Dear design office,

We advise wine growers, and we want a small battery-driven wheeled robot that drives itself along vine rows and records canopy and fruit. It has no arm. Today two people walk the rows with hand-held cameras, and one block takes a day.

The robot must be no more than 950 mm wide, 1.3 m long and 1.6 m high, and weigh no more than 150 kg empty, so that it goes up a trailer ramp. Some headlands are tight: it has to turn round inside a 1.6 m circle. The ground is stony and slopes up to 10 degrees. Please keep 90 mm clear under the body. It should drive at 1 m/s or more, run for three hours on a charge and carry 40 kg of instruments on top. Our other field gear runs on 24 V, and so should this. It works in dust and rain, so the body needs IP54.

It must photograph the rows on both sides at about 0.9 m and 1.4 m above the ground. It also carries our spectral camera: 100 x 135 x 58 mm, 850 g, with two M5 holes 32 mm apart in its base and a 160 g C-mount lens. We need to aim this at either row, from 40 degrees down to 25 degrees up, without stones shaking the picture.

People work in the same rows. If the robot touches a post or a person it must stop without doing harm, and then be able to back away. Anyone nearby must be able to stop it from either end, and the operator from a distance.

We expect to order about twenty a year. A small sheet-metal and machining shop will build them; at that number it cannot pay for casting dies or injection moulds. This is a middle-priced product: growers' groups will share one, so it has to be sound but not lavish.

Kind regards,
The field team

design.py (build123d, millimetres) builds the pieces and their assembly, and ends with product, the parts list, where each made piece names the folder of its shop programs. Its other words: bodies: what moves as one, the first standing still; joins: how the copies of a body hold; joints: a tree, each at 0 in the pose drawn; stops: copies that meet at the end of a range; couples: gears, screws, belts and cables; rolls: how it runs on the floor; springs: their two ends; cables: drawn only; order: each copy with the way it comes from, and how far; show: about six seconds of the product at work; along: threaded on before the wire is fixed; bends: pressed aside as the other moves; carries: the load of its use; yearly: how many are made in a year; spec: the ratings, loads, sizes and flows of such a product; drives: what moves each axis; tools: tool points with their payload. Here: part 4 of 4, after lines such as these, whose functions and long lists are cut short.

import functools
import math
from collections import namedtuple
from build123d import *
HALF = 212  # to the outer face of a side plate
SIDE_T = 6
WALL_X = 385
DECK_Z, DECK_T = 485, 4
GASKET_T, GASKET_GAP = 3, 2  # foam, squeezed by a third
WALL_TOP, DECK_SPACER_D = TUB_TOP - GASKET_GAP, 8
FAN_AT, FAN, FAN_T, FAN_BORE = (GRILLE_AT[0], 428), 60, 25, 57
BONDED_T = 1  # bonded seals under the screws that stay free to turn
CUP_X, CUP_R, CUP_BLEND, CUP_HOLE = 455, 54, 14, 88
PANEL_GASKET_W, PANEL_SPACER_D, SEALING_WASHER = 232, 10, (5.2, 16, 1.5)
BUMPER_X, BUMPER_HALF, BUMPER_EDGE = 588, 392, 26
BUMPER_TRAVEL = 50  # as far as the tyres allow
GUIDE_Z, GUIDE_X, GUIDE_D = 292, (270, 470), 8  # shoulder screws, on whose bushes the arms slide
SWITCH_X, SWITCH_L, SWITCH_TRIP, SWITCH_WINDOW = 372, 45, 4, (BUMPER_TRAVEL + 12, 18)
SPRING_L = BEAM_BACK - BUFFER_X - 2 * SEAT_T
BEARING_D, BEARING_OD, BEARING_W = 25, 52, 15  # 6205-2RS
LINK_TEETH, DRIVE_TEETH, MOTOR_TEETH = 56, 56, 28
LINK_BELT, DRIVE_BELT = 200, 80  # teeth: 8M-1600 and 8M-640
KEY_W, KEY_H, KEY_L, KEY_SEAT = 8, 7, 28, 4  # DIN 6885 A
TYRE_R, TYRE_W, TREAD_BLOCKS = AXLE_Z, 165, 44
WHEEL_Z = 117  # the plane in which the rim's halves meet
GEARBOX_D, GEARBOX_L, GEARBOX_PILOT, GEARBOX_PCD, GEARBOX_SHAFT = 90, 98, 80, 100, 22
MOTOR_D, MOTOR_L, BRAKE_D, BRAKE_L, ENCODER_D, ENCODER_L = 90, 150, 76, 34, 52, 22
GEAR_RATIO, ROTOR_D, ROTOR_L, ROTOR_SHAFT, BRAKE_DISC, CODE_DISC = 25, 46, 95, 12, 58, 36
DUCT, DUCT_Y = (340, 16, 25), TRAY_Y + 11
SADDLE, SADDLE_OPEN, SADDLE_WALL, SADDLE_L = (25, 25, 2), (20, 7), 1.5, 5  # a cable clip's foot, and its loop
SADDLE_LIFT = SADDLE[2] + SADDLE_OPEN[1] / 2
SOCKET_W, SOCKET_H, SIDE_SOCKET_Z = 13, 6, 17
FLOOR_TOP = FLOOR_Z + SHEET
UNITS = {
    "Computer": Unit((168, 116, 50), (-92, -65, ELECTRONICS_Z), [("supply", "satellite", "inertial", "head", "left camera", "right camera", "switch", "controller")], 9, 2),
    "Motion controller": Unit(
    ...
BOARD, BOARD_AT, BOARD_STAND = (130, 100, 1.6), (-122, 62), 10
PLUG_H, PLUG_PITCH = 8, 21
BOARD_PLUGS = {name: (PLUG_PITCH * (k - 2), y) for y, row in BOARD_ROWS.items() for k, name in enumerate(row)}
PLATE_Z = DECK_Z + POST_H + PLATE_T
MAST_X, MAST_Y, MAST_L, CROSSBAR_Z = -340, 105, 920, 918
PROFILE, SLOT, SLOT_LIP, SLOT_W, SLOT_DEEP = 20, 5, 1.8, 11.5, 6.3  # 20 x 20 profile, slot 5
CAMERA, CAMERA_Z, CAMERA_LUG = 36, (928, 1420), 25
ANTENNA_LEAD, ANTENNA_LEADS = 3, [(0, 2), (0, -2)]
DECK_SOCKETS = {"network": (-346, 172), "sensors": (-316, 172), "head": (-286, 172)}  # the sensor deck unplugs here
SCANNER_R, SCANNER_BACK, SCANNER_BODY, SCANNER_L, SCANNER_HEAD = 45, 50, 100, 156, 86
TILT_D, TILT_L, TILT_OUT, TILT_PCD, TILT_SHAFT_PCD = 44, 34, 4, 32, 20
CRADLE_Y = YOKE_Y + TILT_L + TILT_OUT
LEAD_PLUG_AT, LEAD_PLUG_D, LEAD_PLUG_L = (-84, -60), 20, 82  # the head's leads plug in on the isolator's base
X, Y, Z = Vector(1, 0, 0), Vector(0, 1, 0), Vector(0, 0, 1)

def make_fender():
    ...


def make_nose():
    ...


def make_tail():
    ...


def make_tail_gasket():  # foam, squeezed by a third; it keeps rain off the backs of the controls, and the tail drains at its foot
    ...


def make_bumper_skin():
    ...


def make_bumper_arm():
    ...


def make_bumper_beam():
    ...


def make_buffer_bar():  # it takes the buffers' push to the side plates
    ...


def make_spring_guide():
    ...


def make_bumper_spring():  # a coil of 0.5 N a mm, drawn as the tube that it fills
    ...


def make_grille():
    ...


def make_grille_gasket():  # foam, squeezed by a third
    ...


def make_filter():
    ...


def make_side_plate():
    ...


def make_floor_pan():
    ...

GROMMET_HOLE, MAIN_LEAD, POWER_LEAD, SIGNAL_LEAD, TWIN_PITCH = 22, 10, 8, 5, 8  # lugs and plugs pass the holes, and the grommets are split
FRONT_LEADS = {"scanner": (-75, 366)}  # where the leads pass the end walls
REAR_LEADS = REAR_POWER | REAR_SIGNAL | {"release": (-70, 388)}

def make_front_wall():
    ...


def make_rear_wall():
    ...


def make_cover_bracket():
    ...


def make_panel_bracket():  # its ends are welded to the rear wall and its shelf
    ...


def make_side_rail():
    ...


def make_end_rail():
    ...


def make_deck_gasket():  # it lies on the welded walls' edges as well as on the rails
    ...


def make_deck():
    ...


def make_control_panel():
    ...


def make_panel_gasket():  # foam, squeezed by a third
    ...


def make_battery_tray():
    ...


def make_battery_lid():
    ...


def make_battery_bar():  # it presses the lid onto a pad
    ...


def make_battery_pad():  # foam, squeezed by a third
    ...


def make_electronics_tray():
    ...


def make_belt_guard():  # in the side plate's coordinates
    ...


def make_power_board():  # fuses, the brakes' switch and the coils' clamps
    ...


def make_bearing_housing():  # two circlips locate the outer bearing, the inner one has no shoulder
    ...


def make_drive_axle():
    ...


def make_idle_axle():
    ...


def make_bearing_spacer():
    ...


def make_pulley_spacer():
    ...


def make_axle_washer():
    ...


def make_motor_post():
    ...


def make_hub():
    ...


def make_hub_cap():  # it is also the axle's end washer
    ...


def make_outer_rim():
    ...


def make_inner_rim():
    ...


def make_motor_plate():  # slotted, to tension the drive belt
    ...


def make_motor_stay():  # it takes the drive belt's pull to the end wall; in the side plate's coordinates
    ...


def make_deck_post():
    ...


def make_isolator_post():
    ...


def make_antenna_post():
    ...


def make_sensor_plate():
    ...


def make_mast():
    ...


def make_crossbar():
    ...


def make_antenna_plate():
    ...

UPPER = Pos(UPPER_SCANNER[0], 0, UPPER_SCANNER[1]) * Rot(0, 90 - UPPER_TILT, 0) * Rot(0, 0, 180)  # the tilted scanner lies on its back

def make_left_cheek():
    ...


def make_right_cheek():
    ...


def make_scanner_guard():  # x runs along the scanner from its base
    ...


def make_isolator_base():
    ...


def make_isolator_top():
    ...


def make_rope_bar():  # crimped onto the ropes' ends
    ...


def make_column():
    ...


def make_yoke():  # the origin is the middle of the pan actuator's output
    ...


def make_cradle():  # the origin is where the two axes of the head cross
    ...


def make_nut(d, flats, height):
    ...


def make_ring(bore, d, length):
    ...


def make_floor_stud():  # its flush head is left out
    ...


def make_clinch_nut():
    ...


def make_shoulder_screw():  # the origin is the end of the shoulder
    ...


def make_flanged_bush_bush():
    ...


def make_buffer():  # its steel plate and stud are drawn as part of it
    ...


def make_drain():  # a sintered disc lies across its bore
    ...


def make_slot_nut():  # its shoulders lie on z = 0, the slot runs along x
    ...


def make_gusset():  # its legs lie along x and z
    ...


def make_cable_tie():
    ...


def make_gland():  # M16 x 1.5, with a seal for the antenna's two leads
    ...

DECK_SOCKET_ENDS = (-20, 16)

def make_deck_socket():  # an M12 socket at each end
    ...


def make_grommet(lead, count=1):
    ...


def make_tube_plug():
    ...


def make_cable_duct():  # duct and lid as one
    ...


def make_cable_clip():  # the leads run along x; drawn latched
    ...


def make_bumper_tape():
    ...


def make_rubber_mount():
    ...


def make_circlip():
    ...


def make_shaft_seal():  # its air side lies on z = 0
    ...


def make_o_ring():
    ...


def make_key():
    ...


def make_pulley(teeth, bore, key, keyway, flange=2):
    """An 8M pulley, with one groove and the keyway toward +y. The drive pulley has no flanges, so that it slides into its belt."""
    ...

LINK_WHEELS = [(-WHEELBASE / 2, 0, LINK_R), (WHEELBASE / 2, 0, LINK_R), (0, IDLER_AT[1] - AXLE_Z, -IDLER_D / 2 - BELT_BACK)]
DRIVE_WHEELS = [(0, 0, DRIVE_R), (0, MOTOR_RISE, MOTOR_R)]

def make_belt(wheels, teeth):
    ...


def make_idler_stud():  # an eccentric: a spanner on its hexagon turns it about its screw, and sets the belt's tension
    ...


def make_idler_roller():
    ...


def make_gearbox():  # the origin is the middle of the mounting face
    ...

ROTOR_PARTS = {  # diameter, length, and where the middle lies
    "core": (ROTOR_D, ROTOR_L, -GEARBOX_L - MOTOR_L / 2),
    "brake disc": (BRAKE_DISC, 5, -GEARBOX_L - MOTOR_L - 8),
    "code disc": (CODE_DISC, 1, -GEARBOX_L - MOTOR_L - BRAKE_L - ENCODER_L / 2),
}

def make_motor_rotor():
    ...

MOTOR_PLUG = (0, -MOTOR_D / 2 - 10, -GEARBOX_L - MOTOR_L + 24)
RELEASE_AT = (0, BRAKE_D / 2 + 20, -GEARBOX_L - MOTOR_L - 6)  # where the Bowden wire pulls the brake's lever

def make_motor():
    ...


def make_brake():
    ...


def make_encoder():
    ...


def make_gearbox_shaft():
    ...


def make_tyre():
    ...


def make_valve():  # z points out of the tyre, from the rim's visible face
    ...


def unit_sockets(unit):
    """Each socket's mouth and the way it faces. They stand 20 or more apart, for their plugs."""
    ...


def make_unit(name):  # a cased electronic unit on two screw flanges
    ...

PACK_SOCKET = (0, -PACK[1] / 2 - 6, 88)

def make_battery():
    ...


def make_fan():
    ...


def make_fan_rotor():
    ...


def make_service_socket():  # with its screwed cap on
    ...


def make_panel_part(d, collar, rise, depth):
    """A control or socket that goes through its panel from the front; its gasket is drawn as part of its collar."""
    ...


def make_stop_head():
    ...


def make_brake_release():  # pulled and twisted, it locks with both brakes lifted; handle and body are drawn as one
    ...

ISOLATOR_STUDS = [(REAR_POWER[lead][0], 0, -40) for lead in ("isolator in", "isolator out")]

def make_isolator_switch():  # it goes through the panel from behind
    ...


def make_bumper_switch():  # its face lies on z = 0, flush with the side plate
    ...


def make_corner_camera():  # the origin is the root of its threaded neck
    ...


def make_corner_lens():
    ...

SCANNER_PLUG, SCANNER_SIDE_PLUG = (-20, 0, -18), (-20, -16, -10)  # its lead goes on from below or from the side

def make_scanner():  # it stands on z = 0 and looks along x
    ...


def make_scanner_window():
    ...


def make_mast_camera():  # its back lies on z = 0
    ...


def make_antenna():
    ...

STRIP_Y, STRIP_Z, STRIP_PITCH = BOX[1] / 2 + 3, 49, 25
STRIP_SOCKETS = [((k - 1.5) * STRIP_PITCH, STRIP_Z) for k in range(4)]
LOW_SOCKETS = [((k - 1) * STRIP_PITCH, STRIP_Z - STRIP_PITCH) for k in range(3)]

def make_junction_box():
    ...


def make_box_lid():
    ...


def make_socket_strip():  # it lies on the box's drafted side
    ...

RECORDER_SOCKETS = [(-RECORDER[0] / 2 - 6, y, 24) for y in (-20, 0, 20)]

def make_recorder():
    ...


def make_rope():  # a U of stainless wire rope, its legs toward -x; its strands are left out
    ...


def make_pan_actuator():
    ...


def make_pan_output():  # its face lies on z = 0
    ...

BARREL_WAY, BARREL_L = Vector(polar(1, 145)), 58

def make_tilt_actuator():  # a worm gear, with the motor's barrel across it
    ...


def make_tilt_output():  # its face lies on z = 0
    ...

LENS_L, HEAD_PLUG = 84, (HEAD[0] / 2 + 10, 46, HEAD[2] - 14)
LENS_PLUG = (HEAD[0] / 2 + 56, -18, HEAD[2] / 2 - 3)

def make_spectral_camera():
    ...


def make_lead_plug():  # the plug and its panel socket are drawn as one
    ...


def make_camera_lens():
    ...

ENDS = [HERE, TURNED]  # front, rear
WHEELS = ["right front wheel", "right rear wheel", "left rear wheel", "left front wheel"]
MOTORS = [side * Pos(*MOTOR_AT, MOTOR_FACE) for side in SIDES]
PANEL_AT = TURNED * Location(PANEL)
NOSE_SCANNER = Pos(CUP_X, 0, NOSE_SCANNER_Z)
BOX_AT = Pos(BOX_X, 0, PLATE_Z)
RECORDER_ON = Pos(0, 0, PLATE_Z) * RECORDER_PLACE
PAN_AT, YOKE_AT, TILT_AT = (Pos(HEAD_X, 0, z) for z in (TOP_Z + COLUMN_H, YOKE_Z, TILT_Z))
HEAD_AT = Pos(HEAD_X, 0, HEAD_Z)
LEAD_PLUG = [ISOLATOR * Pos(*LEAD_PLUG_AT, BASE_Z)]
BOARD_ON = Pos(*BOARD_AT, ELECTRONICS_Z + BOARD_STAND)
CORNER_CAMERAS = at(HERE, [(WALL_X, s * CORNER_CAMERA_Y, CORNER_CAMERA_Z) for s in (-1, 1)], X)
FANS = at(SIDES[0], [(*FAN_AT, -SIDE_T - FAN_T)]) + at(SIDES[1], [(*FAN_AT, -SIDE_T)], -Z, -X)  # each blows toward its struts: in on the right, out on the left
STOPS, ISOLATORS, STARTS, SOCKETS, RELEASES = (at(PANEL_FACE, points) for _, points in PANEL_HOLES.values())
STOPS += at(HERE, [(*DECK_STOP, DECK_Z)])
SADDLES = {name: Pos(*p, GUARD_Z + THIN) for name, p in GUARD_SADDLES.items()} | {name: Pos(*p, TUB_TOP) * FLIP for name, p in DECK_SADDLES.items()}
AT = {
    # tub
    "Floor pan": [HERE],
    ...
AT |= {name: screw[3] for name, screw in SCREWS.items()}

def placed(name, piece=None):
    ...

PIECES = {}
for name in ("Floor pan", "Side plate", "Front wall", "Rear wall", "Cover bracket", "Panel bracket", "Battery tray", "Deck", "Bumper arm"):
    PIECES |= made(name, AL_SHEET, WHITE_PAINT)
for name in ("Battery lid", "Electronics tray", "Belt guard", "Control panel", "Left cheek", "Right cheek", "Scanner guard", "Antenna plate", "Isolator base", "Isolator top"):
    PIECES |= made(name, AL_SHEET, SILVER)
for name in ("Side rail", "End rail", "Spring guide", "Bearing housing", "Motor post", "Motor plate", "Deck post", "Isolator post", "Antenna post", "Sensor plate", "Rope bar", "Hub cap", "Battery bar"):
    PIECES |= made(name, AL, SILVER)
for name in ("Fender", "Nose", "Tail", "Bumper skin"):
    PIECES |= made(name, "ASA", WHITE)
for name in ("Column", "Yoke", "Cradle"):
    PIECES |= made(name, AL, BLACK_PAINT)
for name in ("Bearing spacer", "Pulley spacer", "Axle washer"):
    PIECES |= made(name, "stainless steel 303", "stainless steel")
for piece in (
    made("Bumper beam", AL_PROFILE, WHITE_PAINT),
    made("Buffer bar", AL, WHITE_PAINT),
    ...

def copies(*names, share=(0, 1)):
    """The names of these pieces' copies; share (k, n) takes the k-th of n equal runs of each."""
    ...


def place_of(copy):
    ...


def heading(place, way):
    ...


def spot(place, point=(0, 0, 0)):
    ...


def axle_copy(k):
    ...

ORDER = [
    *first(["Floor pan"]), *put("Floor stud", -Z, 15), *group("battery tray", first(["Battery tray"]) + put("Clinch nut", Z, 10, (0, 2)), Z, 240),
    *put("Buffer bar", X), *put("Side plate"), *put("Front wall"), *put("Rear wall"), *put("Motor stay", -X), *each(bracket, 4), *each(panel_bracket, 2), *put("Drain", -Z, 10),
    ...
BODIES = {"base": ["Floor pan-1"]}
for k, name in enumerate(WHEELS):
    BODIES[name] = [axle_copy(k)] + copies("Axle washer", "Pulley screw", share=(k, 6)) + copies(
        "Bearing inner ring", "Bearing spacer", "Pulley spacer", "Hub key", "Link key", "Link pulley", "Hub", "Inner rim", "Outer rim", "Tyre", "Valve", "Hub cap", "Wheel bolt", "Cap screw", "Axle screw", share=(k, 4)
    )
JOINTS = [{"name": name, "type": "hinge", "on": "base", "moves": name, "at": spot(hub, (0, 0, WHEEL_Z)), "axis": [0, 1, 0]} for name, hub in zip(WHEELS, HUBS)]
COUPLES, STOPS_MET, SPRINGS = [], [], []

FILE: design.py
for k, (side, end) in enumerate((("right", "front"), ("left", "rear"))):
    driven, idle, n = WHEELS[2 * k], WHEELS[2 * k + 1], k + 1
    BODIES[driven] += copies("Drive key", "Drive pulley", share=(k, 2))
    BODIES[f"{side} gearbox shaft"] = [f"Gearbox shaft-{n}", f"Motor pulley-{n}"] + copies("Axle washer", "Pulley screw", share=(4 + k, 6))
    BODIES[f"{side} rotor"] = [f"Motor rotor-{n}"]
    BODIES[f"{side} idler"] = [f"Idler roller-{n}"]
    BODIES[f"{end} bumper"] = copies("Bumper beam", "Bumper skin", "Bumper arm", "Tube plug", "Bumper tape", share=(k, 2)) + copies("Spring guide", "Spring guide screw", share=(2 + k, 4))
    JOINTS += [
        {"name": f"{side} gearbox shaft", "type": "hinge", "on": "base", "moves": f"{side} gearbox shaft", "at": spot(MOTORS[k]), "axis": [0, 1, 0]},
        {"name": f"{side} rotor", "type": "hinge", "on": "base", "moves": f"{side} rotor", "at": spot(MOTORS[k], (0, 0, ROTOR_PARTS["core"][2])), "axis": [0, 1, 0]},
        {"name": f"{side} idler", "type": "hinge", "on": "base", "moves": f"{side} idler", "at": spot(AT["Idler roller"][k]), "axis": [0, 1, 0]},
        {"name": f"{end} bumper", "type": "slide", "on": "base", "moves": f"{end} bumper", "at": spot(ENDS[k], (sum(GUIDE_X) / 2, 0, GUIDE_Z)), "axis": heading(ENDS[k], -X), "range": [0, BUMPER_TRAVEL]},
    ]
    COUPLES += [
        {"follows": f"{side} gearbox shaft", "drive": driven, "between": [f"Motor pulley-{n}", f"Drive pulley-{n}"], "belt": f"Drive belt-{n}"},
        {"follows": f"{side} rotor", "drive": f"{side} gearbox shaft", "ratio": GEAR_RATIO, "between": [f"Motor rotor-{n}", f"Gearbox shaft-{n}"], "unit": True},
        {"follows": idle, "drive": driven, "between": [f"Link pulley-{2 * n}", f"Link pulley-{2 * n - 1}"], "belt": f"Link belt-{n}"},
        {"follows": f"{side} idler", "drive": driven, "between": [f"Idler roller-{n}", f"Link pulley-{2 * n - 1}"], "belt": f"Link belt-{n}", "crossed": True},
    ]
    STOPS_MET += [
        {"joint": f"{end} bumper", "at": 0, "between": [f"Bumper arm-{2 * n - 1}", copies("Guide bush")[4 * k]]},
        {"joint": f"{end} bumper", "at": BUMPER_TRAVEL, "between": [f"Bumper beam-{n}", "Side plate-1"]},
    ]
    SPRINGS += [{"copy": copy, "from": ["base", spot(place_of(copy))], "to": [f"{end} bumper", spot(place_of(copy), (0, 0, SPRING_L))]} for copy in copies("Bumper spring", share=(k, 2))]
BODIES["pan"] = copies("Pan output", "Yoke", "Yoke screw", "Tilt actuator", "Tilt screw")
BODIES["tilt"] = copies("Tilt output", "Cradle", "Cradle screw", "Spectral camera", "Camera lens", "Head screw")
JOINTS += [  # the ranges are the controller's
    {"name": "pan", "type": "hinge", "on": "base", "moves": "pan", "at": spot(YOKE_AT), "axis": [0, 0, 1], "range": [-150, 150]},
    {"name": "tilt", "type": "hinge", "on": "pan", "moves": "tilt", "at": spot(TILT_AT, (0, CRADLE_Y, 0)), "axis": [0, -1, 0], "range": [-45, 30]},
]

JOINS = [  # the welds are TIG
    *[[side, sheet, "weld"] for side in copies("Side plate") for sheet in copies("Floor pan", "Front wall", "Rear wall", "Buffer bar")],
    *[["Floor pan-1", sheet, "weld"] for sheet in copies("Front wall", "Rear wall", "Battery tray", "Buffer bar")],
    *[[stand, "Rear wall-1", "weld"] for stand in copies("Panel bracket")],
    *[[angle, wall, "weld"] for k, wall in enumerate(copies("Front wall", "Rear wall")) for angle in copies("Cover bracket", share=(k, 2))],
    *[[stay, wall, "weld"] for stay, wall in zip(copies("Motor stay"), copies("Front wall", "Rear wall"))],
    *[[nut, sheet, "press"] for nut, sheet in zip(copies("Clinch nut"), 4 * ["Battery tray-1"] + copies("Cover bracket"))],
    *[[nut, sheet, "press"] for nut, sheet in zip(copies("Panel nut"), sorted(2 * copies("Panel bracket")) + 4 * ["Control panel-1"])],
    *[[stud, "Floor pan-1", "press"] for stud in copies("Floor stud")],
    *[[duct, "Floor pan-1", "glue"] for duct in copies("Cable duct")],  # by its own foam tape, which is not drawn
    *[[clip, sheet, "glue"] for clip, sheet in zip(copies("Cable clip"), ["Belt guard-1", *copies("Belt guard"), *3 * ["Deck-1"]])],  # likewise by their own tape
    ["Tail gasket-1", "Rear wall-1", "glue"],
    ["Twin grommet-1", "Rear wall-1", "press"],
    # The next five are held by their screws and nuts; the glue is a bed of sealant round their holes in the tub
    *[[bar, wall, "glue"] for bar, wall in zip(copies("Side rail", "End rail"), copies("Side plate", "Front wall", "Rear wall"))],
    *[[post, f"Side plate-{k + 1}", "glue"] for k in (0, 1) for post in copies("Motor post", share=(k, 2))],
    *[[post, "Deck-1", "glue"] for post in copies("Deck post", "Antenna post")],
    *[[switch, f"Side plate-{n}", "glue"] for switch, n in zip(copies("Bumper switch"), (1, 2, 2, 1))],
    *[[camera, "Front wall-1", "glue"] for camera in copies("Corner camera")],
    *[[arm, f"Bumper beam-{k + 1}", "weld"] for k in (0, 1) for arm in copies("Bumper arm", share=(k, 2))],
    *[[f"Bumper tape-{n}", f"Bumper {piece}-{n}", "glue"] for n in (1, 2) for piece in ("skin", "beam")],
    *[[cap, f"Bumper beam-{k + 1}", "press"] for k in (0, 1) for cap in copies("Tube plug", share=(k, 2))],
    *[[pad, "Battery lid-1", "glue"] for pad in copies("Battery pad")],
    *[[ring, axle_copy(k), "press"] for k in range(4) for ring in copies("Bearing inner ring", share=(k, 4))],
    *[[ring, f"Bearing housing-{k + 1}", "press"] for k in range(4) for ring in copies("Bearing outer ring", share=(k, 4))],  # a light fit, which frees the inner bearing as it warms
    *[[f"Shaft seal-{n}", f"Bearing housing-{n}", "press"] for n in range(1, 5)],
    *[[clip, f"Bearing housing-{k + 1}", "snap"] for k in range(4) for clip in copies("Circlip", share=(k, 4))],
    *[[f"Valve-{n}", f"Outer rim-{n}", "snap"] for n in range(1, 5)],
    *[[f"Inner rim-{n}", f"Outer rim-{n}", "weld"] for n in range(1, 5)],  # all round, airtight
    *[[rope, f"Rope bar-{k + n}", "crimp"] for k in range(4) for rope in copies("Wire rope", share=(k, 4)) for n in (1, 5)],
    *[[tie, f"Mast-{k + 1}", "tie"] for k in (0, 1) for tie in copies("Cable tie", share=(k, 2))],
]


def cable(d, finish, *corners, radius=3.5):
    """A lead along straight runs; the radius of its bends is in diameters. A corner is a point on the base, or (body, point)."""
    stations = [corner if isinstance(corner[0], str) else ("base", corner) for corner in (tuple(c) for c in corners)]
    line = [Vector(point) for _, point in stations]
    runs = [b - a for a, b in zip(line, line[1:])]
    through = [(stations[0][0], line[0], runs[0])]
    for k in range(1, len(runs)):
        room = [runs[j].length * (0.98 if j in (0, len(runs) - 1) else 0.49) for j in (k - 1, k)]
        lead = min(radius * d * math.tan(math.radians(runs[k - 1].get_angle(runs[k]) / 2)) + 2, *room)
        through += [(stations[k][0], line[k] + run.normalized() * sign * lead, run) for sign, run in ((-1, runs[k - 1]), (1, runs[k]))]
    through.append((stations[-1][0], line[-1], runs[-1]))
    return {"d": d, "finish": finish, "through": [[body, [round(v, 1) for v in point], [round(v, 3) for v in way.normalized()]] for body, point, way in through]}


def free_cable(d, finish, *stations):
    """A lead that hangs in free curves through (body, point)."""
    line = [Vector(point) for _, point in stations]
    ways = [((b - p).normalized() + (p - a).normalized() if a != p != b else b - a).normalized() for a, p, b in zip(line[:1] + line, line, line[1:] + line[-1:])]
    return {"d": d, "finish": finish, "through": [[body, [round(v, 1) for v in point], [round(v, 3) for v in way]] for (body, _), point, way in zip(stations, line, ways)]}


def plug(name, socket=None):
    """A socket on a cased unit, or on the power board."""
    return Vector(spot(AT[name][0], unit_sockets(UNITS[name])[socket][0]) if socket else spot(BOARD_ON, (*BOARD_PLUGS[name], BOARD[2] + PLUG_H)))


def up(point, z):
    return [point, Vector(point.X, point.Y, z)]


def down(point, z):
    return up(point, z)[::-1]


def out(place, point, way, length):
    """Straight out of a socket."""
    return [Vector(spot(place, Vector(point) + way * s)) for s in (0, length)]


def hop(d, finish, start, end, z):
    return cable(d, finish, *up(start, z), *down(end, z))


def from_panel(name, behind, lead, aside=0):
    """From the back of a part on the control panel down to its grommet's height, and through that into the tub."""
    across, height = REAR_LEADS[lead]
    start, way = Vector(spot(AT[name][0], behind)), Vector(heading(PANEL_AT, -Z))
    return [start, (start.X + way.X * (height - start.Z) / way.Z, -across - aside, height), (-BEHIND_MOTOR, -across - aside, height)]


def to_tray(end, y, socket, z):
    """Out from under the motor at one end of the tub, up to the height z, and down to a socket."""
    return [(end * 215, y, UNDER_MOTOR), (end * 190, y, z), *down(socket, z)]


def under_motor(end, y, socket, z):
    return [(end * BEHIND_MOTOR, y, UNDER_MOTOR), *to_tray(end, y, socket, z)]


def bight(x, y, socket, z):
    """Slack under the deck, so that the deck lifts far enough to be unplugged."""
    return [(x, y, z), (x, socket.Y, z), *down(socket, z)]


def clipped(name, way=X, aside=0):
    """Straight through a cable clip, which keeps the lead off the belts and the fans."""
    return [Vector(spot(SADDLES[name], Z * SADDLE_LIFT)) + Y * aside + way * s * SADDLE[0] for s in (-1, 1)]


def deck_lead(name, z):
    """From a coupler in the deck, up or down to the height z."""
    return up(Vector(*DECK_SOCKETS[name], DECK_Z + DECK_SOCKET_ENDS[z > DECK_Z]), z)


def to_duct(socket, z):
    """Sideways out of a unit on the floor, to the line of the duct beside the batteries."""
    return [socket, (socket.X, math.copysign(DUCT_Y, socket.Y), z)]


def box_lead(side, socket, length):
    return out(BOX_AT, (socket[0], side * STRIP_Y, socket[1]), side * Y, length)[::-1]


def down_mast(side, k, y, z):
    return [(MAST_FRONT, side * (MAST_Y + y), z), (MAST_FRONT, side * (MAST_Y + y), 630 - 22 * k), (-314, side * (130 + 12 * k), 596 - 14 * k), *box_lead(side, STRIP_SOCKETS[k], 36 + 12 * k)]


def head_loop(aside):
    """The slack that lets the head pan, and the way on to its plug."""
    swung = [(180, -70, 915), (120, -105, 885)]
    still = [(15, -132, 839), (-55, -132, 791), (-50, -122, 754), (2, -124, 718)]
    ends = [("base", p - Y * aside) for p in out(LEAD_PLUG[0], (0, 0, LEAD_PLUG_L), Z, 14)[::-1]]
    return [(body, Vector(p) + Vector(0, -1, 0.5) * aside) for body, points in (("pan", swung), ("base", still)) for p in points] + ends


RED, BLACK_LEAD, ORANGE, GREY, BLUE, YELLOW, PALE = (f"{colour} rubber" for colour in ("red", "black", "orange", "grey", "blue", "yellow", "#d9d5cc"))
UNDER_MOTOR, BEHIND_MOTOR, ON_FLOOR, ON_PLATE = 296, 342, FLOOR_TOP + 6.5, PLATE_Z + 7
MOTOR_LEAD = [up(Vector(spot(motor, MOTOR_PLUG)), FLOOR_TOP + SIDE_SOCKET_Z) for motor in MOTORS]
BRAKE_LEAD = [out(motor, (-BRAKE_D / 2 - 8, 0, -GEARBOX_L - MOTOR_L - BRAKE_L / 2), -X, 60) for motor in MOTORS]
ENCODER_LEAD = [out(motor, (-ENCODER_D / 2 - 8, 0, -GEARBOX_L - MOTOR_L - BRAKE_L - ENCODER_L / 2), -X, 34) for motor in MOTORS]
RELEASE_LEAD = [out(motor, RELEASE_AT, Z, 120)[::-1] for motor in MOTORS]
SWITCH_LEAD = [out(switch, (0, 0, -SWITCH_L), -Z, 82) for switch in AT["Bumper switch"]]
PACK_LEAD = [out(pack, Vector(PACK_SOCKET) - 15 * X, -X, 25) for pack in AT["Battery"]]
PACK_Y, MAST_FRONT = PACK_SOCKET[1], MAST_X + PROFILE / 2 + 2
packs, contactor, driver, relay, control, computer, network, pan_tilt, radio = (
    functools.partial(plug, name)
    for name in ("Battery controller", "Contactor", "Motor driver", "Safety relay", "Motion controller", "Computer", "Network switch", "Pan-tilt controller", "Radio receiver")
)

# Rails:
#   24 V, 120 A at peak: three packs (2 x 4 mm2 and a thermistor pair each), each through its own switch in the battery controller; its 150 A electronic fuse,
#     isolator, contactor and motor driver (25 mm2); minus returns from the driver to the battery controller.
#   36 V, 15 A: charging socket to the battery controller, which parts the packs, and charges and ends each by its own voltage and thermistor.
#   24 V, 12 A: from the contactor's tap to the power board, whose self-resetting fuses feed the junction box, the network switch, the converter,
#     the safety relay and the motion controller. That passes 24 V on to the bumper switches, the radio receiver and the driver's logic.
#   12 V, 10 A: converter to computer.  5 V: the computer's USB to inertial unit, satellite receiver and corner cameras.
# Motors (39 A, 60 A at peak, 2 x 6 mm2) and encoders: one channel each of the motor driver, which the motion controller commands by CAN.
# Stop chain: two channels through both stop buttons, the radio's stop contacts and the motion controller's contacts to the safety relay.
#   The relay cuts the driver's safe torque off, the contactor's coil, both brakes and the pan-tilt controller. The start button sets it only
#   while the contactor's mirror contact and both brakes' microswitches show that they have dropped out.
# Brakes: their own switch on the power board, which the motion controller closes once the motors hold, and opens at a standstill.
# Bumper switches: one at each corner, on inputs of the motion controller, which opens its contacts and, once started again, lets the robot only back away.
#   The controller keeps to 0.3 m/s in reverse, and when the nose scanner sees something within a metre.
# Fans: battery controller, so that they also run while the packs charge. Nose scanner: network switch, powered over its lead.
# Antenna: one lead to the satellite receiver, one to the radio receiver.
# Pan and tilt actuators and their encoders: pan-tilt controller, which the computer commands. The tilt lead runs on through the pan actuator.
# Upper scanner, mast cameras, recorder, spectral camera and lens: junction box.
# A lead of several cores is drawn as one, without its plug
CABLES = [
    # batteries to motor driver
    cable(POWER_LEAD, ORANGE, PACK_LEAD[0][0], (-212, PACK_Y, 198), *down(packs("pack 1"), 198)),
    cable(POWER_LEAD, ORANGE, *PACK_LEAD[1], (-90, PACK_Y, 182), (-222, PACK_Y, 182), *down(packs("pack 2"), 184)),
    cable(POWER_LEAD, ORANGE, *PACK_LEAD[2], (30, PACK_Y, 172), (-228, PACK_Y, 172), *down(packs("pack 3"), 178)),
    cable(MAIN_LEAD, RED, *from_panel("Isolator switch", ISOLATOR_STUDS[0], "isolator in"), *down(packs("plus"), 230)),
    cable(MAIN_LEAD, RED, *from_panel("Isolator switch", ISOLATOR_STUDS[1], "isolator out"), (-BEHIND_MOTOR, 15, 280), *down(contactor("in"), 215)),
    cable(MAIN_LEAD, RED, *to_duct(contactor("out"), ON_FLOOR), *to_duct(driver("plus"), ON_FLOOR)[::-1]),
    cable(MAIN_LEAD, BLACK_LEAD, *to_duct(packs("minus"), ON_FLOOR), *to_duct(driver("minus"), ON_FLOOR)[::-1]),
    cable(MAIN_LEAD, ORANGE, *from_panel("Charging socket", (0, 0, -26), "charge"), (-BEHIND_MOTOR, 76, 235), *down(packs("charge"), 190)),
    cable(4, RED, *up(contactor("tap"), UNDER_MOTOR), *down(plug("supply") + 3.6 * X, UNDER_MOTOR)),
    cable(4, BLACK_LEAD, *up(packs("return"), 286), *down(plug("supply") - 3.6 * X, 286)),
    cable(5, BLUE, *up(packs("controller"), UNDER_MOTOR), *to_tray(-1, -14, control("battery"), 306)),
    cable(3, BLACK_LEAD, *out(FANS[0], (15, -FAN / 2, 6), -Y, 24), (-190, -98, 340), (-215, -96, 286), *down(packs("right fan"), 270)),
    cable(3, BLACK_LEAD, *out(FANS[1], (15, -FAN / 2, 6), -Y, 24), *clipped("fan", -X), (-110, 112, 316), (-195, 16, 284), *down(packs("left fan"), 200)),
    # motors, brakes and encoders
    cable(MAIN_LEAD, ORANGE, MOTOR_LEAD[0][0], MOTOR_LEAD[0][0] - 30 * Z, driver("right motor") + 44 * Y, driver("right motor")),
    cable(MAIN_LEAD, ORANGE, *MOTOR_LEAD[1], (-215, -DUCT_Y, ON_FLOOR + 10.5), *to_duct(driver("left motor"), ON_FLOOR + 10.5)[::-1]),
    cable(5, GREY, *ENCODER_LEAD[0], (212, 140, 310), *down(driver("right encoder"), 240)),
    cable(5, GREY, *ENCODER_LEAD[1], *clipped("encoder rear"), *clipped("encoder front"), (200, 0, 300), *down(driver("left encoder"), 210)),
    cable(5, YELLOW, *BRAKE_LEAD[0], *down(plug("right brake"), 306)),
    cable(5, YELLOW, *BRAKE_LEAD[1], *down(plug("left brake"), 330)),
    cable(5, BLUE, *up(control("driver"), 308), (230, -30, 284), *down(driver("controller"), 270)),
    # the two Bowden cables of the brake release
    cable(5, BLACK_LEAD, *from_panel("Brake release", (-TWIN_PITCH / 2, 0, -40), "release", -TWIN_PITCH / 2), (-290, 74, 420), (170, -55, 420), *RELEASE_LEAD[0], radius=10),
    cable(5, BLACK_LEAD, *from_panel("Brake release", (TWIN_PITCH / 2, 0, -40), "release", TWIN_PITCH / 2), (-290, 36, 414), *RELEASE_LEAD[1], radius=10),
    # stop chain
    cable(5, YELLOW, *from_panel("Stop button", (0, 0, -40), "stop"), *under_motor(-1, -58, relay("stop 1"), 318)),
    cable(5, YELLOW, *out(STOPS[1], (0, 0, -40), -Z, 26), *clipped("stop", -X), *bight(-50, 0, relay("stop 2"), 390)),
    cable(5, YELLOW, *from_panel("Start button", (0, 0, -28), "start"), *under_motor(-1, 40, relay("start"), 330)),
    hop(4, YELLOW, radio("relay"), relay("radio"), 312),
    hop(4, YELLOW, control("relay"), relay("controller"), 330),
    hop(6, YELLOW, plug("relay"), relay("board"), 318),
    cable(4, YELLOW, *up(driver("relay"), UNDER_MOTOR), *to_tray(1, 10, relay("driver"), 312)),
    cable(5, YELLOW, *up(contactor("coil"), 276), (-260, 10, UNDER_MOTOR), *to_tray(-1, -2, plug("contactor"), 300)),
    cable(5, YELLOW, *SWITCH_LEAD[0], *to_tray(1, -85, control("bumper 1"), 300)),
    cable(5, YELLOW, *SWITCH_LEAD[1], *to_tray(1, 85, control("bumper 2"), 306)),
    cable(5, YELLOW, *SWITCH_LEAD[2], *to_tray(-1, 92, control("bumper 3"), 342)),
    cable(5, YELLOW, *SWITCH_LEAD[3], *to_tray(-1, -85, control("bumper 4"), 360)),
    # the units on the tray
    hop(5, RED, plug("controller"), control("board"), 300),
    hop(5, RED, plug("12 V"), plug("Converter 12 V", "board"), 306),
    hop(5, RED, plug("Converter 12 V", "computer"), computer("supply"), 324),
    hop(4, RED, plug("switch"), network("board"), 306),
    hop(5, RED, plug("head"), pan_tilt("board"), 336),
    hop(5, BLUE, computer("switch"), network("computer"), 324),
    hop(5, BLUE, computer("controller"), control("computer"), 324),
    hop(4, BLUE, computer("head"), pan_tilt("computer"), 324),
    hop(4, BLUE, computer("inertial"), plug("Inertial unit", "computer"), 318),
    hop(4, BLUE, computer("satellite"), plug("Satellite receiver", "computer"), 318),
    hop(4, BLUE, radio("controller"), control("radio"), 324),
    cable(5, BLUE, *out(AT["Service socket"][0], (0, 0, -SIDE_T - 12), -Z, 40), *down(control("right service"), 390)),
    cable(5, BLUE, *out(AT["Service socket"][1], (0, 0, -SIDE_T - 12), -Z, 22), (95, 160, 400), *down(control("left service"), 300)),
    # sensors in the shell, and the leads to the deck
    cable(5, BLUE, *from_panel("Ethernet socket", (0, 0, -26), "Ethernet"), *under_motor(-1, -72, network("panel"), 312)),
    cable(5, BLUE, *out(NOSE_SCANNER, SCANNER_SIDE_PLUG, -Y, SCANNER_SIDE_PLUG[1] - FRONT_LEADS["scanner"][0]), (BEHIND_MOTOR, *FRONT_LEADS["scanner"]), *under_motor(1, -60, network("scanner"), 312)),
    cable(4, BLACK_LEAD, *out(CORNER_CAMERAS[0], (0, 0, -12), -Z, 30), (220, -120, 436), *down(computer("right camera"), 312)),
    cable(4, BLACK_LEAD, *out(CORNER_CAMERAS[1], (0, 0, -12), -Z, 20), (345, 70, 440), (220, 20, 410), *down(computer("left camera"), 312)),
    cable(6, BLUE, *deck_lead("network", 430), *clipped("couplers", X, -6.5), *bight(150, 40, network("deck"), 400)),
    cable(6, RED, *deck_lead("sensors", 430), *clipped("couplers"), *bight(-20, 56, plug("sensors"), 410)),
    cable(6, YELLOW, *deck_lead("head", 430), *clipped("couplers", X, 6.5), *bight(200, 92, pan_tilt("deck"), 440)),
    cable(ANTENNA_LEAD, BLACK_LEAD, *out(AT["Antenna"][0], (*ANTENNA_LEADS[0], -9), -Z, 96), *clipped("antenna", X, 2), *bight(110, -20, plug("Satellite receiver", "antenna"), 435)),
    cable(ANTENNA_LEAD, BLACK_LEAD, *out(AT["Antenna"][0], (*ANTENNA_LEADS[1], -9), -Z, 96), *clipped("antenna", X, -2), *bight(90, -30, radio("antenna"), 428)),
    # on the sensor plate
    cable(6, PALE, *deck_lead("network", 536), *box_lead(1, LOW_SOCKETS[0], 36)),
    cable(6, PALE, *deck_lead("sensors", 534), *box_lead(1, LOW_SOCKETS[1], 48)),
    cable(5, PALE, *deck_lead("head", ON_PLATE), (-170, 140, ON_PLATE), (-110, 125, ON_PLATE), *down(Vector(spot(PAN_AT, (0, 0, -9))), ON_PLATE)),
    *[
        cable(6, PALE, *out(RECORDER_ON, RECORDER_SOCKETS[k], -X, 52), (40, -182 + 11 * k, ON_PLATE + 4 * k), (-60, -184 + 12 * k, ON_PLATE), (-185 + 8 * k, -182 + 11 * k, ON_PLATE + 2 + 5 * k), *box_lead(-1, socket, 66 - 12 * k))
        for k, socket in enumerate(LOW_SOCKETS)
    ],
    cable(6, PALE, *out(UPPER, SCANNER_PLUG, -Z, 50), (240, 60, ON_PLATE), (110, 156, ON_PLATE), (-130, 160, ON_PLATE), *box_lead(1, LOW_SOCKETS[2], 52)),
    *[cable(4, PALE, (MAST_X + CAMERA / 2, s * (MAST_Y + 18), CAMERA_Z[0]), (x, s * (MAST_Y + 20), CAMERA_Z[0]), (x, s * (MAST_Y + 20), 890), *down_mast(s, 0, 7, 854)) for s, x in ((-1, -228), (1, -292))],
    *[cable(4, PALE, *up(Vector(MAST_FRONT, s * (MAST_Y + 18), CAMERA_Z[1] - CAMERA / 2), CAMERA_Z[1] - 30), *down_mast(s, 1, 2, CAMERA_Z[1] - 60)) for s in (-1, 1)],
    cable(6, PALE, *up(Vector(spot(LEAD_PLUG[0], (0, 0, -12))), ON_PLATE), (-110, -142, ON_PLATE + 4), *box_lead(-1, STRIP_SOCKETS[3], 36)),
    # to the head: the last two hang free down to their plug, and their points on the base are no clips
    cable(3, BLACK_LEAD, *[("pan", p) for p in (*out(AT["Tilt actuator"][0], Z * TILT_L / 2 + BARREL_WAY * BARREL_L, BARREL_WAY, 14), (-44, -30, 848), *out(YOKE_AT, (0, 0, 4), Z, 24)[::-1])]),
    free_cable(6, PALE, *[("tilt", p) for p in (*out(HEAD_AT, HEAD_PLUG, X, 12), (125, 44, 995), (165, 30, 992), (200, 22, 962), (195, -8, 924))], *head_loop(-2.5)),
    free_cable(4, PALE, *[("tilt", p) for p in (*out(HEAD_AT, LENS_PLUG, -Y, 8), (150, -42, 941))], *head_loop(4)[1:]),
]  # fmt: skip


if __name__ == "__main__":
    assembly = Compound(children=[
        *placed("Floor pan", make_floor_pan()),  # Floor pan
        *placed("Side plate", make_side_plate()),  # Side plate
        *placed("Front wall", make_front_wall()),  # Front wall
        *placed("Rear wall", make_rear_wall()),  # Rear wall
        *placed("Cover bracket", make_cover_bracket()),  # Cover bracket
        *placed("Battery tray", make_battery_tray()),  # Battery tray
        *placed("Panel bracket", make_panel_bracket()),  # Panel bracket
        *placed("Buffer bar", make_buffer_bar()),  # Buffer bar
        *placed("Drain", make_drain()),  # Drain
        *placed("Clinch nut", make_clinch_nut()),  # Clinch nut
        *placed("Floor stud", make_floor_stud()),  # Floor stud
        *placed("Floor nut", make_nut(4, 7, 5)),  # Floor nut
        *placed("Cable duct", make_cable_duct()),  # Cable duct
        *placed("Cable clip", make_cable_clip()),  # Cable clip
        *placed("Side rail", make_side_rail()),  # Side rail
        *placed("End rail", make_end_rail()),  # End rail
        *placed("Deck gasket", make_deck_gasket()),  # Deck gasket
        *placed("Deck", make_deck()),  # Deck
        *placed("Deck gland", make_gland()),  # Deck gland
        *placed("Deck spacer", make_ring(5.3, DECK_SPACER_D, GASKET_GAP)),  # Deck spacer
        *placed("Deck socket", make_deck_socket()),  # Deck socket
        *placed("Twin grommet", make_grommet(SIGNAL_LEAD, 2)),  # Twin grommet
        *placed("Power grommet", make_grommet(MAIN_LEAD)),  # Power grommet
        *placed("Signal grommet", make_grommet(SIGNAL_LEAD)),  # Signal grommet
        *placed("Grille", make_grille()),  # Grille
        *placed("Grille gasket", make_grille_gasket()),  # Grille gasket
        *placed("Filter", make_filter()),  # Filter
        *placed("Fan", make_fan()),  # Fan
        *placed("Fan rotor", make_fan_rotor()),  # Fan rotor
        *placed("Service socket", make_service_socket()),  # Service socket
        *placed("Fender", make_fender()),  # Fender
        *placed("Sealing washer", make_ring(*SEALING_WASHER)),  # Sealing washer
        *placed("Nose", make_nose()),  # Nose
        *placed("Tail", make_tail()),  # Tail
        *placed("Tail gasket", make_tail_gasket()),  # Tail gasket
        *placed("Bumper skin", make_bumper_skin()),  # Bumper skin
        *placed("Bumper beam", make_bumper_beam()),  # Bumper beam
        *placed("Tube plug", make_tube_plug()),  # Tube plug
        *placed("Bumper tape", make_bumper_tape()),  # Bumper tape
        *placed("Bumper arm", make_bumper_arm()),  # Bumper arm
        *placed("Spring guide", make_spring_guide()),  # Spring guide
        *placed("Bumper spring", make_bumper_spring()),  # Bumper spring
        *placed("Buffer", make_buffer()),  # Buffer
        *placed("Guide bush", make_flanged_bush_bush()),  # Guide bush
        *placed("Shoulder screw", make_shoulder_screw()),  # Shoulder screw, thread lock
        *placed("Bumper switch", make_bumper_switch()),  # Bumper switch
        *placed("Switch nut", make_nut(12, 15, 3)),  # Switch nut
        *placed("Panel gasket", make_panel_gasket()),  # Panel gasket
        *placed("Control panel", make_control_panel()),  # Control panel
        *placed("Panel spacer", make_ring(5.3, PANEL_SPACER_D, GASKET_GAP)),  # Panel spacer
        *placed("Panel nut", make_clinch_nut()),  # Panel nut
        *placed("Stop button", make_panel_part(22, 30, 11, 40)),  # Stop button
        *placed("Stop button head", make_stop_head()),  # Stop button head
        *placed("Start button", make_panel_part(16, 20, 5, 28)),  # Start button
        *placed("Charging socket", make_panel_part(20, 27, 16, 26)),  # Charging socket
        *placed("Ethernet socket", make_panel_part(20, 27, 12, 26)),  # Ethernet socket
        *placed("Isolator switch", make_isolator_switch()),  # Isolator switch
        *placed("Brake release", make_brake_release()),  # Brake release
        *placed("Lock nut M22", make_nut(22, 27, 4)),  # Lock nut M22
        *placed("Lock nut M20", make_nut(20, 24, 4)),  # Lock nut M20
        *placed("Lock nut M16", make_nut(16, 20, 4)),  # Lock nut M16
        *placed("Bearing housing", make_bearing_housing()),  # Bearing housing
        *placed("O-ring", make_o_ring()),  # O-ring
        *placed("Bearing outer ring", make_ring(34.2, BEARING_OD, BEARING_W)),  # Bearing outer ring
        *placed("Bearing inner ring", make_ring(BEARING_D, 33.6, BEARING_W)),  # Bearing inner ring
        *placed("Circlip", make_circlip()),  # Circlip
        *placed("Shaft seal", make_shaft_seal()),  # Shaft seal
        *placed("Drive axle", make_drive_axle()),  # Drive axle
        *placed("Idle axle", make_idle_axle()),  # Idle axle
        *placed("Bearing spacer", make_bearing_spacer()),  # Bearing spacer
        *placed("Pulley spacer", make_pulley_spacer()),  # Pulley spacer
        *placed("Hub key", make_key()),  # Hub key
        *placed("Link key", make_key()),  # Link key
        *placed("Drive key", make_key()),  # Drive key
        *placed("Link pulley", make_pulley(LINK_TEETH, BEARING_D, KEY_W, 3.3)),  # Link pulley
        *placed("Drive pulley", make_pulley(DRIVE_TEETH, BEARING_D, KEY_W, 3.3, flange=0)),  # Drive pulley
        *placed("Axle washer", make_axle_washer()),  # Axle washer
        *placed("Hub", make_hub()),  # Hub
        *placed("Inner rim", make_inner_rim()),  # Inner rim
        *placed("Outer rim", make_outer_rim()),  # Outer rim
        *placed("Tyre", make_tyre()),  # Tyre
        *placed("Valve", make_valve()),  # Valve
        *placed("Hub cap", make_hub_cap()),  # Hub cap
        *placed("Motor post", make_motor_post()),  # Motor post
        *placed("Motor plate", make_motor_plate()),  # Motor plate
        *placed("Motor stay", make_motor_stay()),  # Motor stay
        *placed("Slot washer", make_ring(8.4, 16, 1.6)),  # Slot washer
        *placed("Gearbox", make_gearbox()),  # Gearbox
        *placed("Motor", make_motor()),  # Motor
        *placed("Motor rotor", make_motor_rotor()),  # Motor rotor
        *placed("Brake", make_brake()),  # Brake
        *placed("Encoder", make_encoder()),  # Encoder
        *placed("Gearbox shaft", make_gearbox_shaft()),  # Gearbox shaft
        *placed("Motor pulley", make_pulley(MOTOR_TEETH, GEARBOX_SHAFT, 6, 2.8)),  # Motor pulley
        *placed("Link belt", make_belt(LINK_WHEELS, LINK_BELT)),  # Link belt
        *placed("Drive belt", make_belt(DRIVE_WHEELS, DRIVE_BELT)),  # Drive belt
        *placed("Idler stud", make_idler_stud()),  # Idler stud
        *placed("Idler seal", make_ring(8.7, 14, BONDED_T)),  # Idler seal
        *placed("Idler roller", make_idler_roller()),  # Idler roller
        *placed("Belt guard", make_belt_guard()),  # Belt guard
        *placed("Battery", make_battery()),  # Battery
        *placed("Battery pad", make_battery_pad()),  # Battery pad
        *placed("Battery lid", make_battery_lid()),  # Battery lid
        *placed("Battery bar", make_battery_bar()),  # Battery bar
        *placed("Rubber mount", make_rubber_mount()),  # Rubber mount
        *placed("Electronics tray", make_electronics_tray()),  # Electronics tray
        *placed("Board spacer", make_ring(3.2, 6, BOARD_STAND)),  # Board spacer
        *placed("Power board", make_power_board()),  # Power board
        *placed("Computer", make_unit("Computer")),  # Computer
        *placed("Motion controller", make_unit("Motion controller")),  # Motion controller
        *placed("Network switch", make_unit("Network switch")),  # Network switch
        *placed("Converter 12 V", make_unit("Converter 12 V")),  # Converter 12 V
        *placed("Safety relay", make_unit("Safety relay")),  # Safety relay
        *placed("Pan-tilt controller", make_unit("Pan-tilt controller")),  # Pan-tilt controller
        *placed("Satellite receiver", make_unit("Satellite receiver")),  # Satellite receiver
        *placed("Inertial unit", make_unit("Inertial unit")),  # Inertial unit
        *placed("Radio receiver", make_unit("Radio receiver")),  # Radio receiver
        *placed("Motor driver", make_unit("Motor driver")),  # Motor driver
        *placed("Contactor", make_unit("Contactor")),  # Contactor
        *placed("Battery controller", make_unit("Battery controller")),  # Battery controller
        *placed("Corner camera", make_corner_camera()),  # Corner camera
        *placed("Corner camera lens", make_corner_lens()),  # Corner camera lens
        *placed("Camera nut", make_nut(12, 15, 3)),  # Camera nut
        *placed("Scanner", make_scanner()),  # Scanner
        *placed("Scanner window", make_scanner_window()),  # Scanner window
        *placed("Scanner spacer", make_ring(5.3, 12, CUP_X - SCANNER_BACK - WALL_X)),  # Scanner spacer
        *placed("Scanner seal", make_ring(5.7, 9, BONDED_T)),  # Scanner seal

        *placed("Left cheek", make_left_cheek()),  # Left cheek
        *placed("Right cheek", make_right_cheek()),  # Right cheek
        *placed("Scanner guard", make_scanner_guard()),  # Scanner guard
        *placed("Deck post", make_deck_post()),  # Deck post
        *placed("Sensor plate", make_sensor_plate()),  # Sensor plate
        *placed("Antenna post", make_antenna_post()),  # Antenna post
        *placed("Antenna plate", make_antenna_plate()),  # Antenna plate
        *placed("Antenna", make_antenna()),  # Antenna
        *placed("Junction box", make_junction_box()),  # Junction box
        *placed("Junction box lid", make_box_lid()),  # Junction box lid
        *placed("Socket strip", make_socket_strip()),  # Socket strip
        *placed("Recorder", make_recorder()),  # Recorder
        *placed("Mast", make_mast()),  # Mast
        *placed("Crossbar", make_crossbar()),  # Crossbar
        *placed("Gusset", make_gusset()),  # Gusset
        *placed("Mast nut", make_slot_nut()),  # Mast nut
        *placed("Crossbar nut", make_slot_nut()),  # Crossbar nut
        *placed("Mast camera", make_mast_camera()),  # Mast camera
        *placed("Cable tie", make_cable_tie()),  # Cable tie
        *placed("Isolator post", make_isolator_post()),  # Isolator post
        *placed("Isolator base", make_isolator_base()),  # Isolator base
        *placed("Isolator top", make_isolator_top()),  # Isolator top
        *placed("Rope bar", make_rope_bar()),  # Rope bar
        *placed("Wire rope", make_rope()),  # Wire rope
        *placed("Column", make_column()),  # Column
        *placed("Pan actuator", make_pan_actuator()),  # Pan actuator
        *placed("Pan output", make_pan_output()),  # Pan output
        *placed("Yoke", make_yoke()),  # Yoke
        *placed("Tilt actuator", make_tilt_actuator()),  # Tilt actuator
        *placed("Tilt output", make_tilt_output()),  # Tilt output
        *placed("Cradle", make_cradle()),  # Cradle
        *placed("Spectral camera", make_spectral_camera()),  # Spectral camera
        *placed("Camera lens", make_camera_lens()),  # Camera lens
        *placed("Lead plug", make_lead_plug()),  # Lead plug
        *placed("Rail screw"),  # Rail screw, thread lock
        *placed("Deck screw"),  # Deck screw, nylon patch
        *placed("Grille screw"),  # Grille screw, nylon patch
        *placed("Fan screw"),  # Fan screw, nylon patch
        *placed("Fender screw"),  # Fender screw, nylon patch
        *placed("Cover screw"),  # Cover screw, nylon patch
        *placed("Spring guide screw"),  # Spring guide screw, thread lock
        *placed("Panel screw"),  # Panel screw, nylon patch
        *placed("Panel bracket screw"),  # Panel bracket screw, thread lock
        *placed("Housing screw"),  # Housing screw, thread lock
        *placed("Pulley screw"),  # Pulley screw, thread lock
        *placed("Wheel bolt"),  # Wheel bolt, thread lock
        *placed("Cap screw"),  # Cap screw, thread lock
        *placed("Axle screw"),  # Axle screw, thread lock
        *placed("Motor post screw"),  # Motor post screw, nylon patch
        *placed("Motor plate screw"),  # Motor plate screw, thread lock
        *placed("Gearbox screw"),  # Gearbox screw, thread lock
        *placed("Idler screw"),  # Idler screw, thread lock
        *placed("Guard screw"),  # Guard screw, thread lock
        *placed("Lid screw"),  # Lid screw, nylon patch
        *placed("Lower mount screw"),  # Lower mount screw, thread lock
        *placed("Upper mount screw"),  # Upper mount screw, nylon patch
        *placed("Tray unit screw"),  # Tray unit screw, thread lock
        *placed("Board screw"),  # Board screw, nylon patch
        *placed("Nose scanner screw"),  # Nose scanner screw, thread lock
        *placed("Cheek screw"),  # Cheek screw, thread lock
        *placed("Scanner side screw"),  # Scanner side screw, thread lock
        *placed("Scanner guard screw"),  # Scanner guard screw, thread lock
        *placed("Lower post screw"),  # Lower post screw, thread lock
        *placed("Upper post screw"),  # Upper post screw, thread lock
        *placed("Antenna plate screw"),  # Antenna plate screw, thread lock
        *placed("Antenna screw"),  # Antenna screw, nylon patch
        *placed("Box screw"),  # Box screw, nylon patch
        *placed("Mast screw"),  # Mast screw, thread lock
        *placed("Gusset screw"),  # Gusset screw, thread lock
        *placed("Mast camera screw"),  # Mast camera screw, nylon patch
        *placed("Isolator post screw"),  # Isolator post screw, thread lock
        *placed("Isolator screw"),  # Isolator screw, thread lock
        *placed("Rope bar screw"),  # Rope bar screw, thread lock
        *placed("Column screw"),  # Column screw, thread lock
        *placed("Pan screw"),  # Pan screw, thread lock
        *placed("Yoke screw"),  # Yoke screw, thread lock
        *placed("Tilt screw"),  # Tilt screw, thread lock
        *placed("Cradle screw"),  # Cradle screw, thread lock
        *placed("Head screw"),  # Head screw, thread lock
    ])  # fmt: skip

product = {
    "name": "Vineyard scouting robot, four-wheel skid-steer",
    "yearly": 20,
    "pieces": PIECES,
    "bodies": BODIES,
    "joins": JOINS,
    "joints": JOINTS,
    "couples": COUPLES,
    "stops": STOPS_MET,
    "springs": SPRINGS,
    "bends": [[pad, f"Bumper beam-{k + 1}"] for k in (0, 1) for pad in copies("Buffer", share=(k, 2))],
    "drives": [  # 2.4 N m x 50 x 0.8 at each side's wheels, 148 at the driver's limit of 60 A; 57 rpm is 1.25 m/s
        *[{"joint": WHEELS[2 * k], "by": [f"Motor-{k + 1}", f"Motor rotor-{k + 1}"], "rated": 96, "peak": 148, "speed": 342, "brake": True} for k in (0, 1)],
        {"joint": "pan", "by": ["Pan actuator-1", "Pan output-1"], "rated": 4, "peak": 6, "speed": 50},
        {"joint": "tilt", "by": ["Tilt actuator-1", "Tilt output-1"], "rated": 4, "peak": 6, "speed": 50},
    ],
    "rolls": {"along": [1, 0, 0], "wheels": [[name, f"Tyre-{k + 1}"] for k, name in enumerate(WHEELS)]},
    "tools": [{"on": "Deck-1", "at": [0, 0, DECK_Z], "payload_kg": 40}],
    "carries": [{"on": ["Sensor plate-1"], "newtons": 400}],
    "cables": CABLES,
    "order": ORDER,
    "show": [
        {"move": {"roll": 700}, "seconds": 1.5},
        {"move": {"pan": -90, "tilt": 25}, "seconds": 1.5},
        {"move": {"roll": 1300, "tilt": -30}, "seconds": 1.5},
        {"move": {"pan": 90, "tilt": 15}, "seconds": 2.5},
        {"move": {"roll": 0, "pan": 0, "tilt": 0}, "seconds": 2},
    ],
    "spec": {"size": [2 * BUMPER_X, 2 * (HALF + WHEEL_Z) + TYRE_W, PLATE_Z + MAST_L], "grams": 129000, "volts": 24, "watts": 450, "run_hours": 3, "ip": 54, "use": "vehicle, outdoor"},
}
